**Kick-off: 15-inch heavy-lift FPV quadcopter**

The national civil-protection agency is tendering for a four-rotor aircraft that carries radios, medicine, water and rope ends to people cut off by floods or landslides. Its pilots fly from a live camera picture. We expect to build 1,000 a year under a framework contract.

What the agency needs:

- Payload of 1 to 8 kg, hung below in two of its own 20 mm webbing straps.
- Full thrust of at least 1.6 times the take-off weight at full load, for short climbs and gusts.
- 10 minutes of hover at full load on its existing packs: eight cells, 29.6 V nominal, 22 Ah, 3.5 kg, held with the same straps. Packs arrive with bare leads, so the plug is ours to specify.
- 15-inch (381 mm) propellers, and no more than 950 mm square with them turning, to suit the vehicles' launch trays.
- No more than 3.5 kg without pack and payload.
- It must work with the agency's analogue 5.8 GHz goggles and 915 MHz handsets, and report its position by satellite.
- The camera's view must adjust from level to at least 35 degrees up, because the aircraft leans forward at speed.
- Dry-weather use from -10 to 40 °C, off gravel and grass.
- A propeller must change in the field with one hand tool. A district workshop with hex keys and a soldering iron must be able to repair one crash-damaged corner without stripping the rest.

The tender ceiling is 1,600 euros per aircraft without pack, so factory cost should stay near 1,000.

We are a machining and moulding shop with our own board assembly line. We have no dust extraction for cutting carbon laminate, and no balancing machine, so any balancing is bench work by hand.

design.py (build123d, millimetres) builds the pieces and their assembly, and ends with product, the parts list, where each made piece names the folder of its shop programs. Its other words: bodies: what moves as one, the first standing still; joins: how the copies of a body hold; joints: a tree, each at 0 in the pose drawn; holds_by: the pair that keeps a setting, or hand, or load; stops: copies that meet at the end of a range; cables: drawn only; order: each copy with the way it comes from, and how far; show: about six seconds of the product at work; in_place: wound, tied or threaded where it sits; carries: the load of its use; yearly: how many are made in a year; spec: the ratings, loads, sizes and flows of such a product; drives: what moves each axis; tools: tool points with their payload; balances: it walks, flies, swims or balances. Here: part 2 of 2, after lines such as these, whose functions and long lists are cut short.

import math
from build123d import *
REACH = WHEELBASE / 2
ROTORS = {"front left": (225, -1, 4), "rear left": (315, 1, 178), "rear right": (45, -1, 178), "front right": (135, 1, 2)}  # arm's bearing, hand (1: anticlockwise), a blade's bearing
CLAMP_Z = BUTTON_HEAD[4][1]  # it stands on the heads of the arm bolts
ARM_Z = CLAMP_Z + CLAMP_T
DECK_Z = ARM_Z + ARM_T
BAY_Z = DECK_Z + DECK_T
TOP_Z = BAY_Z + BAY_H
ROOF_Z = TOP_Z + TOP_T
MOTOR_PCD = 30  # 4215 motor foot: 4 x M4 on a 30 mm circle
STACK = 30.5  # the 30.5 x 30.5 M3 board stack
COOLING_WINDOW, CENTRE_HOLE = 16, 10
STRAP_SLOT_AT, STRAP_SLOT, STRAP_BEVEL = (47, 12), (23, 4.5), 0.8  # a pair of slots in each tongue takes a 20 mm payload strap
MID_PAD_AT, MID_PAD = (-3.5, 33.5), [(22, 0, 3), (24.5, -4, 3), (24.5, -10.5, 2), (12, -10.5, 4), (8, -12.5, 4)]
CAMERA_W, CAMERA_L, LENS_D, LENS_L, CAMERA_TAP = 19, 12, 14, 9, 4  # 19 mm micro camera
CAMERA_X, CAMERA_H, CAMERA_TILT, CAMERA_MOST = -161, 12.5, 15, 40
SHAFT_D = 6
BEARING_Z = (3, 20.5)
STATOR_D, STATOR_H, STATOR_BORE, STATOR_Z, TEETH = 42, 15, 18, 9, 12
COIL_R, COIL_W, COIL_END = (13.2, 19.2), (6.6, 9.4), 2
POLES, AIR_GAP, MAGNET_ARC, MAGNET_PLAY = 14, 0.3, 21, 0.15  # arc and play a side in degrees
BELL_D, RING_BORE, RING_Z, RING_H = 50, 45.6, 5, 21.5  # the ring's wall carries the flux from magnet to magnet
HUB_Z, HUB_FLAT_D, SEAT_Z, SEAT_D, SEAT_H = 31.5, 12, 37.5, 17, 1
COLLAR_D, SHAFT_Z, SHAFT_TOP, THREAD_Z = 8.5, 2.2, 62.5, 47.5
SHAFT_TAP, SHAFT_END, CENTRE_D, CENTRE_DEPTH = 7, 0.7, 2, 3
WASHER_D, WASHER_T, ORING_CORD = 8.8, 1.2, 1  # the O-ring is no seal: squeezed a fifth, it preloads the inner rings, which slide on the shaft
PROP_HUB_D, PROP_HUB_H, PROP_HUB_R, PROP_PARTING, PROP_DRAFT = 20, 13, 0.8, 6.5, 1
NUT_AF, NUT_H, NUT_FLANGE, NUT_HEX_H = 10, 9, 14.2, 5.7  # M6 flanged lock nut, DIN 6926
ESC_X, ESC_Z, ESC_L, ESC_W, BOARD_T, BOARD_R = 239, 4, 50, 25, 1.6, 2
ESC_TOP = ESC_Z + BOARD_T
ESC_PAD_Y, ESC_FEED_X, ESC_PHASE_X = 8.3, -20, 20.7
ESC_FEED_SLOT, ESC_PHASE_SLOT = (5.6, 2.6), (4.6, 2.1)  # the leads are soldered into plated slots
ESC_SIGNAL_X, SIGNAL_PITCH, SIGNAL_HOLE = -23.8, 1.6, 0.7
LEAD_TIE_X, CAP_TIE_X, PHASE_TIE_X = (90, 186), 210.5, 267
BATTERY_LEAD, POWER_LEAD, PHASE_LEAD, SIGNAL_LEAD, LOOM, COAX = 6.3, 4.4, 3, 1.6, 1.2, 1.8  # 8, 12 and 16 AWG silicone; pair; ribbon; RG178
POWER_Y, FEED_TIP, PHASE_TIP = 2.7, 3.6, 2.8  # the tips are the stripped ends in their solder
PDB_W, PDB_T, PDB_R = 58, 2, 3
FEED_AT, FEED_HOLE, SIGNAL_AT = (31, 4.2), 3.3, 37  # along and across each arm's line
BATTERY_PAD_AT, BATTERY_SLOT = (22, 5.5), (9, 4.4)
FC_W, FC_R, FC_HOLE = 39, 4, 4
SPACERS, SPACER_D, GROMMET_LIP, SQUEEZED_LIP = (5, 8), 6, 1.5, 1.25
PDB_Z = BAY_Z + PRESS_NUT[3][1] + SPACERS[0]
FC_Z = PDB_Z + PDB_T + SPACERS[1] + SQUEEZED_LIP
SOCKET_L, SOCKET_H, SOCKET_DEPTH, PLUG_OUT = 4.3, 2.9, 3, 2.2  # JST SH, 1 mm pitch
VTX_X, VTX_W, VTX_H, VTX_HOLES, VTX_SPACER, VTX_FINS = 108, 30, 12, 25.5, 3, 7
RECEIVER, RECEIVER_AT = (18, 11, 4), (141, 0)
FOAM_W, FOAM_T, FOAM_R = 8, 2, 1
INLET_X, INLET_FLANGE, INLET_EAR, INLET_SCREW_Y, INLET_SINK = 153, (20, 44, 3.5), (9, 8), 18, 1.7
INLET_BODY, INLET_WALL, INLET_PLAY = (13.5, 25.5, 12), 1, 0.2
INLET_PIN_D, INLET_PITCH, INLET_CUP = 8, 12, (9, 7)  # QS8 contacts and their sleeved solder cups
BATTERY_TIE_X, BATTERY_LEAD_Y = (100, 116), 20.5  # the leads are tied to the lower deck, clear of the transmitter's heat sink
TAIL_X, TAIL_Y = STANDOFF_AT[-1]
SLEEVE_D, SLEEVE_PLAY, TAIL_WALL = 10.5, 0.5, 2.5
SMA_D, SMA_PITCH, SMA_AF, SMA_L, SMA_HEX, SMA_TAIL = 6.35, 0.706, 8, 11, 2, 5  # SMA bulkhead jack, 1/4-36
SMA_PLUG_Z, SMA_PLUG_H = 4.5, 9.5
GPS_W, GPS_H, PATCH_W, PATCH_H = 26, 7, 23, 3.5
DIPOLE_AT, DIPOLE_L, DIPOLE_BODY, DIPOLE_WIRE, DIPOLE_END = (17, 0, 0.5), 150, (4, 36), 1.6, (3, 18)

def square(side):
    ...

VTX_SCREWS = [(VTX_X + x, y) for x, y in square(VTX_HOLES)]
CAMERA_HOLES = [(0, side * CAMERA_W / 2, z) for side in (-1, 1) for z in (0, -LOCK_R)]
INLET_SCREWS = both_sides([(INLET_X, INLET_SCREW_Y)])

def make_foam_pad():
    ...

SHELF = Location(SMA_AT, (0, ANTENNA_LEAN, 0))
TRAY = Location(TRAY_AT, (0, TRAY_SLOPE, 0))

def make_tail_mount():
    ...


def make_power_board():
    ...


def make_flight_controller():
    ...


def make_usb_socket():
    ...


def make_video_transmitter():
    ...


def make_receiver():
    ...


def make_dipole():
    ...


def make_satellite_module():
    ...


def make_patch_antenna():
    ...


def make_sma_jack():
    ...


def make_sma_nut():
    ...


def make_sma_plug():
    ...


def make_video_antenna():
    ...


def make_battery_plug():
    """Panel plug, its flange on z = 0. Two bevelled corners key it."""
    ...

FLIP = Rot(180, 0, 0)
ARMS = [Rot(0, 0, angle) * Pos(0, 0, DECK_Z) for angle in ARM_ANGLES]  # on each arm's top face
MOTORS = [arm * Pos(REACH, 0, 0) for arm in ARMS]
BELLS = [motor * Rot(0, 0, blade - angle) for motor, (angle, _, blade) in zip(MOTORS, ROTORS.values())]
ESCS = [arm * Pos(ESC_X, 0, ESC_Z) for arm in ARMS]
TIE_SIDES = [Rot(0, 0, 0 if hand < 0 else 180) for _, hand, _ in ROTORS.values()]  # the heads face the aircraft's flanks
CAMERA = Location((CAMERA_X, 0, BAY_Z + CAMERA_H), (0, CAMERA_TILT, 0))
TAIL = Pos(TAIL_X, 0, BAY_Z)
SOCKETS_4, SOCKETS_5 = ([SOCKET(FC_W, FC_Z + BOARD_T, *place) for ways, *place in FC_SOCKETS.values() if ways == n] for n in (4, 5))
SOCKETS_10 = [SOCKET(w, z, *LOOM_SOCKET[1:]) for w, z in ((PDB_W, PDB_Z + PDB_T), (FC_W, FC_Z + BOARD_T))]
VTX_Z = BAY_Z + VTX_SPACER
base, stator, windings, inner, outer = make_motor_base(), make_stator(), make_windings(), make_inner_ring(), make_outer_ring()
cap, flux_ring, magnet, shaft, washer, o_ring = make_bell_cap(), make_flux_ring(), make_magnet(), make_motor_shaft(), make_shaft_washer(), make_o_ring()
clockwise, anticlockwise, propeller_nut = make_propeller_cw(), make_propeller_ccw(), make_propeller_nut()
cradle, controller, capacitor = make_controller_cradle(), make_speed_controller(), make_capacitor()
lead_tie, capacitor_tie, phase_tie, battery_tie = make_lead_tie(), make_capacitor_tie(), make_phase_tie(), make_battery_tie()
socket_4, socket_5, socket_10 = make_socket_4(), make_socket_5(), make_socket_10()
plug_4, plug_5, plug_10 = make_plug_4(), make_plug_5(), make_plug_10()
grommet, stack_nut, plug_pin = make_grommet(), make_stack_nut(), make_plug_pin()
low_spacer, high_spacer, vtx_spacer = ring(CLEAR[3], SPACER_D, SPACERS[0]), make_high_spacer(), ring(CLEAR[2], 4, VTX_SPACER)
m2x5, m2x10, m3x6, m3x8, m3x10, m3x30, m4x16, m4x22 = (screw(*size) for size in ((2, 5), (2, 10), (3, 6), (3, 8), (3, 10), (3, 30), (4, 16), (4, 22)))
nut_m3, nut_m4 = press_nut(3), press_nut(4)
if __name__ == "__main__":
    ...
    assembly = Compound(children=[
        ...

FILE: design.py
        *[at * Pos(0, 0, z) * inner for at in BELLS for z in BEARING_Z],  # Bearing inner ring
        *[at * cap for at in BELLS],  # Bell cap
        *[at * Pos(0, 0, RING_Z) * flux_ring for at in BELLS],  # Flux ring
        *[at * Rot(0, 0, 360 * k / POLES) * Pos(0, 0, STATOR_Z) * magnet for at in BELLS for k in range(0, POLES, 2)],  # Magnet
        *[at * Rot(0, 0, 360 * k / POLES) * Pos(0, 0, STATOR_Z) * magnet for at in BELLS for k in range(1, POLES, 2)],  # South magnet
        *[at * shaft for at in BELLS],  # Motor shaft
        *[at * Pos(0, 0, (SHAFT_Z + BEARING_Z[0]) / 2) * o_ring for at in BELLS],  # O-ring
        *[at * Pos(0, 0, SHAFT_Z - WASHER_T) * washer for at in BELLS],  # Shaft washer
        *[at * Pos(0, 0, SHAFT_Z - WASHER_T) * FLIP * m3x6 for at in BELLS],  # Screw M3x6
        *[at * Pos(0, 0, SEAT_Z) * clockwise for at in BELLS[0::2]],  # Propeller CW
        *[at * Pos(0, 0, SEAT_Z) * anticlockwise for at in BELLS[1::2]],  # Propeller CCW
        *[at * Pos(0, 0, SEAT_Z + PROP_HUB_H) * propeller_nut for at in BELLS],  # Propeller nut

        *[at * Pos(0, 0, -ESC_Z) * cradle for at in ESCS],  # Controller cradle
        *[at * controller for at in ESCS],  # Speed controller
        *[at * capacitor for at in ESCS],  # Capacitor
        *[at * Pos(x, 0, 0) * side * lead_tie for at, side in zip(ARMS, TIE_SIDES) for x in LEAD_TIE_X],  # Lead tie
        *[at * Pos(CAP_TIE_X, 0, 0) * side * capacitor_tie for at, side in zip(ARMS, TIE_SIDES)],  # Capacitor tie
        *[at * Pos(PHASE_TIE_X, 0, 0) * side * phase_tie for at, side in zip(ARMS, TIE_SIDES)],  # Phase tie

        *[Pos(x, y, BAY_Z) * nut_m3 for x, y in square(STACK)],  # Press nut M3
        *[Pos(x, y, DECK_Z) * FLIP * m3x30 for x, y in square(STACK)],  # Stack screw
        *[Pos(x, y, PDB_Z - SPACERS[0]) * low_spacer for x, y in square(STACK)],  # Low spacer
        Pos(0, 0, PDB_Z) * make_power_board(),  # Power board-1
        *[Pos(x, y, PDB_Z + PDB_T) * high_spacer for x, y in square(STACK)],  # High spacer
        Pos(0, 0, FC_Z) * make_flight_controller(),  # Flight controller-1
        *[Pos(x, y, FC_Z) * grommet for x, y in square(STACK)],  # Grommet
        *[Pos(x, y, FC_Z + BOARD_T + SQUEEZED_LIP) * stack_nut for x, y in square(STACK)],  # Stack nut
        Pos(0, -FC_W / 2, FC_Z + BOARD_T) * Rot(0, 0, -90) * make_usb_socket(),  # USB socket-1
        *[at * socket_4 for at in SOCKETS_4],  # Socket 4-way
        *[at * plug_4 for at in SOCKETS_4],  # Plug 4-way
        *[at * socket_5 for at in SOCKETS_5],  # Socket 5-way
        *[at * plug_5 for at in SOCKETS_5],  # Plug 5-way
        *[at * socket_10 for at in SOCKETS_10],  # Socket 10-way
        *[at * plug_10 for at in SOCKETS_10],  # Plug 10-way

        Pos(VTX_X, 0, VTX_Z) * make_video_transmitter(),  # Video transmitter-1
        *[Pos(x, y, BAY_Z) * vtx_spacer for x, y in VTX_SCREWS],  # Transmitter spacer
        *[Pos(x, y, DECK_Z) * FLIP * m2x10 for x, y in VTX_SCREWS],  # Transmitter screw
        Pos(*RECEIVER_AT, BAY_Z) * make_foam_pad(),  # Foam pad-1
        Pos(*RECEIVER_AT, BAY_Z + FOAM_T) * make_receiver(),  # Receiver-1
        *[Pos(x, 0, BAY_Z) * Rot(0, 0, turn) * battery_tie for x in BATTERY_TIE_X for turn in (0, 180)],  # Battery tie
        Pos(INLET_X, 0, ROOF_Z) * make_battery_plug(),  # Battery plug-1
        *[Pos(INLET_X, side * INLET_PITCH / 2, ROOF_Z - INLET_BODY[2]) * plug_pin for side in (-1, 1)],  # Plug pin
        *[Pos(x, y, TOP_Z) * FLIP * nut_m3 for x, y in INLET_SCREWS],  # Press nut M3
        *[Pos(x, y, ROOF_Z + INLET_FLANGE[2] - INLET_SINK) * m3x6 for x, y in INLET_SCREWS],  # Screw M3x6
        TAIL * make_tail_mount(),  # Tail mount-1
        TAIL * SHELF * Pos(0, 0, -TAIL_WALL) * make_sma_jack(),  # SMA jack-1
        TAIL * SHELF * make_sma_nut(),  # SMA nut-1
        TAIL * SHELF * Pos(0, 0, SMA_PLUG_Z) * make_sma_plug(),  # Antenna plug-1
        TAIL * SHELF * make_video_antenna(),  # Video antenna-1
        TAIL * TRAY * Pos(0, 0, -GPS_H) * make_satellite_module(),  # Satellite module-1
        TAIL * TRAY * Pos(0, 0, 0.5 - PATCH_H) * make_patch_antenna(),  # Patch antenna-1
        TAIL * Pos(DIPOLE_AT) * Rot(90, 0, 0) * make_dipole(),  # Dipole-1
    ])


# ---------------------------------------------------------------- product
def copies(name, count, first=1):
    return [f"{name}-{first + k}" for k in range(count)]


def of_arm(name, k, each=1):
    """The copies of a piece that belong to arm k."""
    return copies(name, each, k * each + 1)


def point(at, x=0, y=0, z=0):
    return list((at * Pos(x, y, z)).position)


def way(at, x=0, y=0, z=0):
    return list(Vector(point(at, x, y, z)) - at.position)


def thread(male, d, pitch, start, end):
    return {"male": male, "d": d, "pitch": pitch, "from": list(start), "to": list(end)}


def lead(d, colour, corners, at=Pos(), last="frame"):
    """A cable through its corners, each rounded to a little over three diameters."""
    corners = [Vector(point(at, *c)) for c in corners]
    ways = [(b - a).normalized() for a, b in zip(corners, corners[1:])]
    through = [(corners[0], ways[0])]
    for corner, before, after in zip(corners[1:], ways, ways[1:]):
        tangent = 3.1 * d * math.tan(math.radians(before.get_angle(after)) / 2)
        through += [(corner - before * tangent, before), (corner + after * tangent, after)]
    return {"d": d, "finish": f"{colour} rubber", "through": [["frame", list(p), list(w)] for p, w in through] + [[last, list(corners[-1]), list(ways[-1])]]}


def tip(d, x, y, length, at):
    """A lead's stripped end, soldered along its slot in the speed controller."""
    return {**lead(d, "", [(ESC_X + x + end * length / 2, y, ESC_TOP + d / 2) for end in (-1, 1)], at), "finish": "tin"}


def arm_leads(at):
    stack, power, phase, signal = PDB_Z + PDB_T - DECK_Z, POWER_LEAD / 2, PHASE_LEAD / 2, SIGNAL_LEAD / 2
    arch, edge, feed, coil = stack + 13.8, ESC_X - ESC_L / 2, ESC_FEED_SLOT[0], ESC_PHASE_SLOT[0]
    return [
        *[lead(POWER_LEAD, "black", [(FEED_AT[0], s * FEED_AT[1], stack), (FEED_AT[0], s * FEED_AT[1], arch), (54, s * 3.5, arch), (LEAD_TIE_X[0] - 6.5, s * POWER_Y, power), (LEAD_TIE_X[1] + 3.5, s * POWER_Y, power),
                                     (edge - 15, s * 7.6, 4.2), (edge - 7, s * ESC_PAD_Y, ESC_TOP + power), (ESC_X + ESC_FEED_X - feed / 2, s * ESC_PAD_Y, ESC_TOP + power)], at) for s in (-1, 1)],
        lead(SIGNAL_LEAD, "grey", [(SIGNAL_AT, 0, stack), (SIGNAL_AT, 0, arch - 4), (52, 0, arch - 4), (LEAD_TIE_X[0] - 4, 0, signal), (edge - 22, 0, signal), (edge - 17, 0, ESC_Z - signal), (ESC_X + ESC_SIGNAL_X, 0, ESC_Z - signal)], at),
        *[lead(PHASE_LEAD, "black", [(ESC_X + ESC_PHASE_X + coil / 2, s * ESC_PAD_Y, ESC_TOP + phase), (PHASE_TIE_X + 3.5, s * ESC_PAD_Y, ESC_TOP + phase), (REACH - 38, s * (PHASE_LEAD + 0.1), phase),
                                     (REACH - 21, s * (PHASE_LEAD + 0.1), phase), (REACH - 15, s * (PHASE_LEAD + 0.1), STATOR_Z - COIL_END)], at) for s in (-1, 0, 1)],
        *[tip(FEED_TIP, ESC_FEED_X, s * ESC_PAD_Y, feed, at) for s in (-1, 1)], *[tip(PHASE_TIP, ESC_PHASE_X, s * ESC_PAD_Y, coil, at) for s in (-1, 0, 1)]]


def body_leads():
    mouth = lambda at, more=0: point(at, PLUG_OUT + more, 0, SOCKET_H / 2)
    (camera, video), (receiver, satellite) = SOCKETS_4, SOCKETS_5
    cup, pad, floor = ROOF_Z - INLET_BODY[2] - INLET_CUP[1] / 2, PDB_Z + PDB_T + BATTERY_LEAD / 2, BAY_Z + BATTERY_LEAD / 2
    low, rx_z, jack, high = BAY_Z + 1.5, BAY_Z + FOAM_T + RECEIVER[2] / 2, -TAIL_WALL - SMA_HEX - SMA_TAIL, mouth(video)[2] + 2
    coax_turn, gps_z, rx_x, lane = point(TAIL * SHELF, z=jack - 4), 2 - GPS_H, RECEIVER_AT[0] - RECEIVER[0] / 2, COOLING_WINDOW / 2 + 1
    vtx_front, vtx_back = VTX_X - VTX_W / 2, VTX_X + VTX_W / 2
    return [
        *[lead(BATTERY_LEAD, colour, [(INLET_X - 4, s * (INLET_PITCH / 2 + 2), cup), (vtx_back + 2, s * BATTERY_LEAD_Y, floor), (vtx_front - 8, s * BATTERY_LEAD_Y, floor),
                                      (42, s * BATTERY_PAD_AT[1], pad), (BATTERY_PAD_AT[0], s * BATTERY_PAD_AT[1], pad)]) for s, colour in ((1, "red"), (-1, "black"))],
        lead(LOOM, "grey", [mouth(SOCKETS_10[0]), mouth(SOCKETS_10[0], 5), mouth(SOCKETS_10[1], 5 + (PDB_W - FC_W) / 2), mouth(SOCKETS_10[1])]),
        lead(LOOM, "black", [mouth(camera), mouth(camera, 18), (-60, 7, low), (-112, 16, low), (-136, 0, BAY_Z + 14), point(CAMERA, CAMERA_L / 2 + 6), point(CAMERA, CAMERA_L / 2)], last="camera"),
        lead(LOOM, "yellow", [mouth(video), mouth(video, 4.5), (15, 25.5, high), (40, 0, high), (75, 0, VTX_Z + 3), (vtx_front, 0, VTX_Z + 3)]),
        *[lead(LOOM, colour, [mouth(receiver), mouth(receiver, 25), (80, -lane, low), (vtx_back + 1, -lane, low), (rx_x - 3, -3, rx_z), (rx_x, -3, rx_z)], Pos(0, s * 0.8, 0))
          for s, colour in ((-1, "red"), (1, "black"))],
        lead(LOOM, "black", [mouth(satellite), mouth(satellite, 25), (80, lane, low), (TAIL_X - 10, lane, low), point(TAIL * TRAY, -GPS_W / 2 - 8, 4, gps_z), point(TAIL * TRAY, -GPS_W / 2, 4, gps_z)]),
        lead(COAX, "brown", [point(TAIL * SHELF, z=jack), coax_turn, (vtx_back, 0, coax_turn[2])]),
        lead(LOOM, "black", [(RECEIVER_AT[0] + RECEIVER[0] / 2, -3, rx_z), (TAIL_X - 10, -3, rx_z), (TAIL_X + 7, -5, low + 0.5), point(TAIL * Pos(DIPOLE_AT), -DIPOLE_BODY[0] / 2, -4)])]


def put(pieces, x=0, y=0, z=0, travel=40):
    return {"put": pieces if isinstance(pieces, list) else [pieces], "from": [x, y, z], "travel": travel}


def motor_steps(k):
    one = lambda name: of_arm(name, k)[0]
    bearings = list(zip(of_arm("Bearing outer ring", k, 2), of_arm("Bearing inner ring", k, 2)))
    return [
        # The glued bell is spun and balanced to G6.3 with putty between its magnets; then its shaft slides into the bearings by hand
        {"group": f"bell {k + 1}", "steps": [{"put": [one("Bell cap")]}, put(one("Motor shaft"), z=-1), put(one("Flux ring"), z=-1), *[put(of_arm(name, k, POLES // 2), z=-1) for name in MAGNETS]]},
        {"group": f"motor {k + 1}", "steps": [{"put": [one("Motor base")]}, put(list(bearings[0]), z=-1), put(list(bearings[1]), z=1), put([one("Stator"), one("Windings")], z=1),
                                              put(f"@bell {k + 1}", z=1), put(one("O-ring"), z=-1), put(one("Shaft washer"), z=-1), put(one("Screw M3x6"), z=-1)]},
        put(f"@motor {k + 1}", z=1), put(of_arm("Motor screw", k, 4), z=-1),
        # Capacitor and leads are soldered to the board before it is pressed into its cradle
        {"group": f"controller {k + 1}", "steps": [{"put": [one("Speed controller")]}, put(one("Capacitor"), z=1)]},
        put(one("Controller cradle"), z=1), put(f"@controller {k + 1}", z=1)]


PROPELLERS = ["Propeller CW-1", "Propeller CCW-1", "Propeller CW-2", "Propeller CCW-2"]
FC_PORTS = [*copies("Socket 4-way", 2), *copies("Socket 5-way", 2), "Socket 10-way-2", "USB socket-1"]
MAGNETS = {"Magnet": "north", "South magnet": "south"}  # the pole that faces the stator
PLATE, BLACK = "#38383b anodised", "black anodised"
STATOR = "wound stator 4215, 12 slots, 480 rpm/V, 33.6 V, 80 A peak, three 16 AWG leads"
INLET = "keyed anti-spark battery plug, QS8 type with a panel flange, 8 mm contacts, 110 A steady, 300 A for 10 s"
VIDEO_ANTENNA = "5.8 GHz circularly polarised antenna, 150 mm, SMA plug"
SATELLITE = "satellite receiver module 26 x 26 with patch antenna, 5 V"
SMA_THREAD = lambda male, start, end: [thread(male, SMA_D, SMA_PITCH, (0, 0, start), (0, 0, end))]
TIE = {"material": "pa66", "finish": "black plastic", "grams": 0.3, "flexible": True}
NYLON = {"material": "pa66", "finish": "black plastic"}
JST = {"material": "pa66", "finish": "white plastic", "grams": 0.2}
THRUST, PULL_UP = 67, 160  # newtons: a rotor at the controller's limit; at full thrust, the payload, or the battery when flying without one
SPIN = lambda turns: {f"{name} rotor": 360 * hand * turns for name, (_, hand, _) in ROTORS.items()}

product = {
    "name": "15-inch heavy-lift FPV quadcopter",
    "yearly": 1000,
    "pieces": {
        "Lower deck": {"folder": "lower_deck", "material": "aluminium 6061-T6", "finish": PLATE},
        "Clamp plate": {"folder": "clamp_plate", "material": "aluminium 6061-T6", "finish": PLATE},
        "Arm": {"folder": "arm", "material": "aluminium 7075-T6", "finish": PLATE},
        "Top deck": {"folder": "top_deck", "material": "aluminium 6061-T6", "finish": PLATE},
        "Camera plate": {"folder": "camera_plate", "material": "aluminium 6061-T6", "finish": PLATE},
        "Standoff": {"folder": "standoff", "material": "aluminium 6061-T6", "finish": BLACK},
        "Middle pad": {"folder": "middle_pad", "material": "rubber EPDM", "finish": "black rubber"},
        "Rear pad": {"folder": "rear_pad", "material": "rubber EPDM", "finish": "black rubber"},
        "Foam pad": {"folder": "foam_pad", "material": "foam", "finish": "black rubber"},
        "Controller cradle": {"folder": "controller_cradle", "material": "rubber EPDM", "finish": "black rubber"},
        "Tail mount": {"folder": "tail_mount", "material": "PA12", "finish": "black plastic"},
        "Motor base": {"folder": "motor_base", "material": "aluminium 7075-T6", "finish": BLACK},
        "Bell cap": {"folder": "bell_cap", "material": "aluminium 7075-T6", "finish": BLACK},
        "Flux ring": {"folder": "flux_ring", "material": "mild steel S235", "finish": "#2e2e31 paint"},
        "Motor shaft": {"folder": "motor_shaft", "material": "stainless steel 420", "finish": "stainless steel",
                        "threads": [thread(True, SHAFT_D, 1, (0, 0, THREAD_Z), (0, 0, SHAFT_TOP)), thread(False, 3, 0.5, (0, 0, SHAFT_Z), (0, 0, SHAFT_Z + SHAFT_TAP))]},
        "Shaft washer": {"folder": "shaft_washer", "material": "brass C360", "finish": "brass"},
        "Propeller CW": {"folder": "propeller_cw", "material": "PA6-GF30", "finish": "#303034 plastic"},
        "Propeller CCW": {"folder": "propeller_ccw", "material": "PA6-GF30", "finish": "#303034 plastic"},
        "Speed controller": {"folder": "speed_controller", "material": "FR4", "finish": "black plastic"},
        "Power board": {"folder": "power_board", "material": "FR4", "finish": "black plastic"},
        "Flight controller": {"folder": "flight_controller", "material": "FR4", "finish": "black plastic"},

        "Stator": {"bought": STATOR, "material": "silicon steel", "finish": "#4a5240 paint", "grams": 78},
        "Windings": {"bought": STATOR, "material": "copper", "finish": "#5c3a22 paint", "grams": 46},
        **{name: {"bought": f"arc magnet N52SH, 15 x 8 x 1.5, {pole} inside", "material": "neodymium", "finish": "nickel", "grams": 1.35} for name, pole in MAGNETS.items()},
        "Bearing outer ring": {"bought": "BEARING 696"},
        "Bearing inner ring": {"bought": "BEARING 696"},
        "O-ring": {"bought": "ORING 6x1"},
        "Propeller nut": {"bought": "flanged nylon-insert lock nut M6, DIN 6926", "material": "steel", "finish": "blackened steel", "grams": 4, "threads": [thread(False, SHAFT_D, 1, (0, 0, 0), (0, 0, NUT_H))]},
        "Capacitor": {"bought": "solid polymer capacitor 470 uF 50 V, 10 x 20, ESR 12 mOhm, 125 C", "material": "aluminium", "finish": "aluminium", "grams": 2.5},
        "Lead tie": {"bought": "cable tie 2.5 x 100, nylon, 80 N", **TIE},
        "Battery tie": {"bought": "cable tie 2.5 x 80, nylon, 80 N", **TIE},
        "Capacitor tie": {"bought": "cable tie 2.5 x 200, nylon, 80 N", **TIE},
        "Phase tie": {"bought": "cable tie 2.5 x 160, nylon, 80 N", **TIE},
        "Camera": {"bought": "low-light analog FPV camera, 19 mm, with M2 brass inserts, 5 to 40 V 1 W", "material": "ABS", "finish": "black plastic", "grams": 6,
                   "threads": [thread(False, 2, 0.4, (x, y, z), (x, y - math.copysign(CAMERA_TAP, y), z)) for x, y, z in CAMERA_HOLES]},
        "Video transmitter": {"bought": "5.8 GHz 2.5 W video transmitter with heat sink, 12 V 1 A", "material": "aluminium", "finish": "#7a1420 paint", "grams": 22,
                              "threads": [thread(False, 2, 0.4, (x, y, 0), (x, y, 4.5)) for x, y in square(VTX_HOLES)]},
        "Receiver": {"bought": "915 MHz ELRS control receiver, 5 V 0.1 A", "material": "FR4", "finish": "black plastic", "grams": 1.5},
        "Dipole": {"bought": "915 MHz T dipole antenna, 150 mm, in a soft sleeve", "material": "TPE", "finish": "black plastic", "grams": 3.5},
        "Satellite module": {"bought": SATELLITE, "material": "FR4", "finish": "#9c1c24 plastic", "grams": 4},
        "Patch antenna": {"bought": SATELLITE, "material": "ceramic", "finish": "white plastic", "grams": 8},
        "Video antenna": {"bought": VIDEO_ANTENNA, "material": "PC", "finish": "black plastic", "grams": 11},
        "Antenna plug": {"bought": VIDEO_ANTENNA, "material": "brass", "finish": "brass", "grams": 3, "threads": SMA_THREAD(False, 0, SMA_L - TAIL_WALL - SMA_PLUG_Z)},
        "SMA jack": {"bought": "SMA bulkhead jack on an RG178 pigtail", "material": "brass", "finish": "brass", "grams": 3, "threads": SMA_THREAD(True, 0, SMA_L)},
        "SMA nut": {"bought": "SMA panel nut 1/4-36", "material": "brass", "finish": "brass", "grams": 0.4, "threads": SMA_THREAD(False, 0, SMA_HEX)},
        "Battery plug": {"bought": INLET, "material": "pa66", "finish": "#2a2a2c plastic", "grams": 4},
        "Plug pin": {"bought": INLET, "material": "brass", "finish": "brass", "grams": 7},
        "Socket 4-way": {"bought": "JST SH socket SM04B-SRSS-TB", **JST},
        "Socket 5-way": {"bought": "JST SH socket SM05B-SRSS-TB", **JST},
        "Socket 10-way": {"bought": "JST SH socket SM10B-SRSS-TB", **JST},
        "Plug 4-way": {"bought": "JST SH plug SHR-04V-S", **JST},
        "Plug 5-way": {"bought": "JST SH plug SHR-05V-S", **JST},
        "Plug 10-way": {"bought": "JST SH plug SHR-10V-S", **JST},
        "USB socket": {"bought": "USB-C receptacle, 16 pins", "material": "stainless steel", "finish": "stainless steel", "grams": 0.8},
        "Grommet": {"bought": "silicone damping grommet M3 for a 4 mm hole", "material": "silicone", "finish": "blue rubber", "grams": 0.1},
        "Low spacer": {"bought": "round spacer M3 x 5, bore 3.2, outside 6, nylon", **NYLON},
        "High spacer": {"bought": "hexagon standoff M3 x 8, tapped through, 5.5 across flats, nylon", **NYLON, "threads": [thread(False, 3, 0.5, (0, 0, 0), (0, 0, SPACERS[1]))]},
        "Transmitter spacer": {"bought": "round spacer M2 x 3, bore 2.2, outside 4, nylon", **NYLON},
        "Press nut M3": {"bought": "CLINCH M3"},
        "Press nut M4": {"bought": "CLINCH M4"},
        "Camera washer": {"bought": "NYLON M2"},
        "Stack nut": {"bought": "ISO10511 M3"},
        **{name: {"bought": size, "finish": "blackened steel"} for name, size in {
            "Arm bolt": "ISO7380 M4x22", "Motor screw": "ISO7380 M4x16", "Stack screw": "ISO7380 M3x30", "Lower deck screw": "ISO7380 M3x10",
            "Top deck screw": "ISO7380 M3x8", "Screw M3x6": "ISO7380 M3x6", "Transmitter screw": "ISO4762 M2x10", "Camera screw": "ISO4762 M2x5"}.items()},
    },
    "bodies": {
        "frame": ["Lower deck-1"],
        **{f"{name} rotor": [*[of_arm(piece, k)[0] for piece in ("Bell cap", "Flux ring", "Motor shaft", "O-ring", "Shaft washer", "Screw M3x6", "Propeller nut")],
                             *[copy for magnet in MAGNETS for copy in of_arm(magnet, k, POLES // 2)], *of_arm("Bearing inner ring", k, 2), PROPELLERS[k]] for k, name in enumerate(ROTORS)},
        "camera": ["Camera-1", *copies("Camera washer", 4), *copies("Camera screw", 4)],
    },
    "joins": [
        *[[screw, nut, "glue"] for screws, nuts in (
            (copies("Arm bolt", 8), copies("Press nut M4", 8)), (copies("Motor screw", 16), sorted(copies("Motor base", 4) * 4)),
            (copies("Lower deck screw", 8) + copies("Top deck screw", 8), copies("Standoff", 8) * 2), (copies("Transmitter screw", 4), ["Video transmitter-1"] * 4),
            (copies("Screw M3x6", 6), copies("Motor shaft", 4) + copies("Press nut M3", 2, 5)), (["SMA nut-1"], ["SMA jack-1"]),
            (copies("Camera screw", 4), ["Camera-1"] * 4)) for screw, nut in zip(screws, nuts)],
        *[[nut, "Lower deck-1", "press"] for nut in copies("Press nut M4", 8) + copies("Press nut M3", 4)],
        *[[nut, "Top deck-1", "press"] for nut in copies("Press nut M3", 2, 5)],
        *[[pad, "Top deck-1", "glue"] for pad in copies("Middle pad", 2) + copies("Rear pad", 2)],
        *[[a, of_arm(b, k)[0], how] for k in range(len(ARMS)) for name, each, b, how in (
            ("Bearing outer ring", 2, "Motor base", "press"), ("Stator", 1, "Motor base", "glue"), ("Motor shaft", 1, "Bell cap", "press"),
            ("Flux ring", 1, "Bell cap", "press"), *[(magnet, POLES // 2, "Flux ring", "glue") for magnet in MAGNETS], ("Controller cradle", 1, "Arm", "glue"), ("Speed controller", 1, "Controller cradle", "snap"),
            ("Capacitor", 1, "Speed controller", "solder"), ("Lead tie", 2, "Arm", "tie"), ("Capacitor tie", 1, "Arm", "tie"), ("Phase tie", 1, "Arm", "tie")) for a in of_arm(name, k, each)],
        *[[part, "Flight controller-1", "solder"] for part in FC_PORTS],
        ["Socket 10-way-1", "Power board-1", "solder"],
        *[[f"Plug {ways}-way-{n}", f"Socket {ways}-way-{n}", "press"] for ways in (4, 5, 10) for n in (1, 2)],
        ["Foam pad-1", "Lower deck-1", "glue"], ["Foam pad-1", "Receiver-1", "glue"],
        ["Satellite module-1", "Tail mount-1", "glue"], ["Dipole-1", "Tail mount-1", "press"],
        *[["Tail mount-1", standoff, "press"] for standoff in copies("Standoff", 2, 7)],
        *[[tie, "Lower deck-1", "tie"] for tie in copies("Battery tie", 4)],
    ],
    "joints": [
        *[{"name": f"{name} rotor", "type": "hinge", "on": "frame", "moves": f"{name} rotor", "at": point(at, z=STATOR_Z), "axis": [0, 0, 1]} for name, at in zip(ROTORS, MOTORS)],
        {"name": "camera tilt", "type": "hinge", "on": "frame", "moves": "camera", "at": point(CAMERA), "axis": [0, 1, 0],
         "range": [-CAMERA_TILT, CAMERA_MOST - CAMERA_TILT], "holds_by": ["Camera washer-1", "Camera plate-1"]},
    ],
    "stops": [{"joint": "camera tilt", "at": at, "between": ["Camera screw-2", "Camera plate-1"]} for at in (-CAMERA_TILT, CAMERA_MOST - CAMERA_TILT)],
    # 480 rpm/V gives 0.020 N m/A: 0.9 N m at 45 A, 1.6 N m at the controller's 80 A, and 14,200 rpm unloaded at 29.6 V.
    # With its propeller a rotor lifts 36 N at 6,350 rpm and 43 A, which hovers aircraft, leads, battery and payload (14.5 kg), and 67 N at 8,700 rpm and 80 A.
    "drives": [{"joint": f"{name} rotor", "by": [f"Stator-{k + 1}", of_arm("Magnet", k, POLES // 2)[0]], "rated": 0.9, "peak": 1.6, "speed": 14200 * 6, "brake": False} for k, name in enumerate(ROTORS)],
    "tools": [{"on": "Clamp plate-1", "at": [0, 0, CLAMP_Z], "payload_kg": 8}],  # the load hangs in two of the pilot's straps, through the plate's slots
    "carries": [{"on": ["Clamp plate-1"], "newtons": 80}, {"on": copies("Middle pad", 2), "newtons": 35}],  # payload and battery
    "balances": True,
    # Battery rail, 29.6 V (33.6 V full): the pilot's 8S 22 Ah pack -> battery plug (110 A steady, 300 A for 10 s) -> two 8 AWG leads -> power board (230 A).
    # It carries 86 A hovering at full load and 230 A at full thrust, this rail has no fuse, and the pack is not included.
    #   Each motor: power board -> two 12 AWG leads (58 A) -> its speed controller (80 A) -> three 16 AWG leads -> windings. The controller brakes it and reads its back-EMF.
    #   Its shunts lie between bridge and capacitor, so each pulse shows the windings' own current, which it holds to 80 A.
    #   Can and twenty ceramics share 21 A of ripple in a loaded hover. The can's 4 W is more than it sheds in still air: it lies in the propeller's wash, at about 85 C.
    #   It reports its draw back over the throttle line; the flight controller adds up the four, and eases the throttle after 10 s above 110 A.
    # 12 V rail, 1.5 A: fuse and converter on the power board -> 10-way loom -> flight controller -> 4-way looms to video transmitter (1 A) and camera (0.1 A).
    # 5 V rail, 0.6 A: converter on the flight controller -> 5-way looms to receiver and satellite module, and 3.3 V for processor, gyro, barometer, overlay and memory.
    # Throttle: flight controller -> 10-way loom -> power board -> a signal pair along each arm. Video: camera -> overlay chip -> transmitter -> coax -> SMA jack.
    # Stop: the radio's arming switch and the link-loss failsafe cut all four throttles; pulling the battery plug isolates.
    "cables": [*[cable for at in ARMS for cable in arm_leads(at)], *body_leads()],

    "order": [
        {"put": ["Lower deck-1"]},
        put(copies("Press nut M4", 8) + copies("Press nut M3", 4), z=1), put(copies("Stack screw", 4), z=-1),
        *[put(f"Arm-{k + 1}", z=-1) for k in range(len(ARMS))],
        put("Clamp plate-1", z=-1), put(copies("Arm bolt", 8), z=-1),
        *[step for k in range(len(ARMS)) for step in motor_steps(k)],
        {"group": "power", "steps": [{"put": ["Power board-1"]}, put("Socket 10-way-1", z=1)]},
        {"group": "control", "steps": [{"put": ["Flight controller-1"]}, put(FC_PORTS, z=1), put(copies("Grommet", 4), z=1)]},
        put(copies("Low spacer", 4), z=1), put("@power", z=1), put(copies("High spacer", 4), z=1), put("@control", z=1), put(copies("Stack nut", 4), z=1),
        put([*copies("Plug 10-way", 2), "Plug 4-way-1"], x=-1, travel=10), put("Plug 4-way-2", y=1, travel=10), put(copies("Plug 5-way", 2), x=1, travel=10),
        put(copies("Transmitter spacer", 4), z=1), put("Video transmitter-1", z=1), put(copies("Transmitter screw", 4), z=-1),
        put("Foam pad-1", z=1), put("Receiver-1", z=1),
        {"group": "nose", "steps": [{"put": ["Camera-1"]}, put("Camera plate-1", y=-1), put("Camera plate-2", y=1),
                                    *[put(copies(name, 2, first), y=side) for first, side in ((1, -1), (3, 1)) for name in ("Camera washer", "Camera screw")]]},
        put("@nose", z=1), put(copies("Standoff", 8), z=1), put(copies("Lower deck screw", 8), z=-1),
        {"group": "tail", "steps": [{"put": ["Tail mount-1"]}, put("SMA jack-1", *way(SHELF, z=-1)), put("SMA nut-1", *way(SHELF, z=1)),
                                    put(["Satellite module-1", "Patch antenna-1"], *way(TRAY, z=1)), put("Dipole-1", y=-1, travel=100)]},
        put("@tail", z=1),
        {"put": [*copies("Lead tie", 8), *copies("Capacitor tie", 4), *copies("Phase tie", 4)], "in_place": "tied"},
        {"group": "top", "steps": [{"put": ["Top deck-1"]}, put(copies("Press nut M3", 2, 5), z=-1)]},
        put("@top", z=1), put(copies("Top deck screw", 8), z=1),
        # The plug's leads are soldered at both ends while the bay is open. Turned a quarter, it passes the deck's fork; then it is seated and its leads are tied down.
        put(["Battery plug-1", *copies("Plug pin", 2)], z=1, travel=25), put(copies("Screw M3x6", 2, 5), z=1), {"put": copies("Battery tie", 4), "in_place": "tied"},
        put(copies("Middle pad", 2) + copies("Rear pad", 2), z=1),
        put(["Antenna plug-1", "Video antenna-1"], *way(SHELF, z=1)),
        put(PROPELLERS, z=1), put(copies("Propeller nut", 4), z=1),  # each is first balanced on its reamed bore, by sanding the heavy blades
    ],
    "show": [
        {"move": {"camera tilt": CAMERA_MOST - CAMERA_TILT}, "seconds": 0.8}, {"move": {"camera tilt": 0}, "seconds": 0.6},
        {"move": SPIN(1), "seconds": 1.6, "steady": True}, {"move": SPIN(7), "seconds": 3, "steady": True},
    ],
    "spec": {"grams": 2450, "volts": 29.6,
             "loads": [{"on": "Motor base-1", "newtons": THRUST, "way": [0, 0, 1], "at": point(MOTORS[0])},  # the same on each of the four arms
                       {"on": "Clamp plate-1", "newtons": PULL_UP / 2, "way": [0, 0, -1], "at": [STRAP_SLOT_AT[0], 0, ARM_Z]},  # the same on each strap
                       {"on": "Top deck-1", "newtons": PULL_UP, "way": [0, 0, -1], "at": [MID_PAD_AT[0], 0, ROOF_Z]}],
             "mates": [["Motor base-1", f"PCD {MOTOR_PCD}"], ["Flight controller-1", f"holes {STACK}"]]},
}
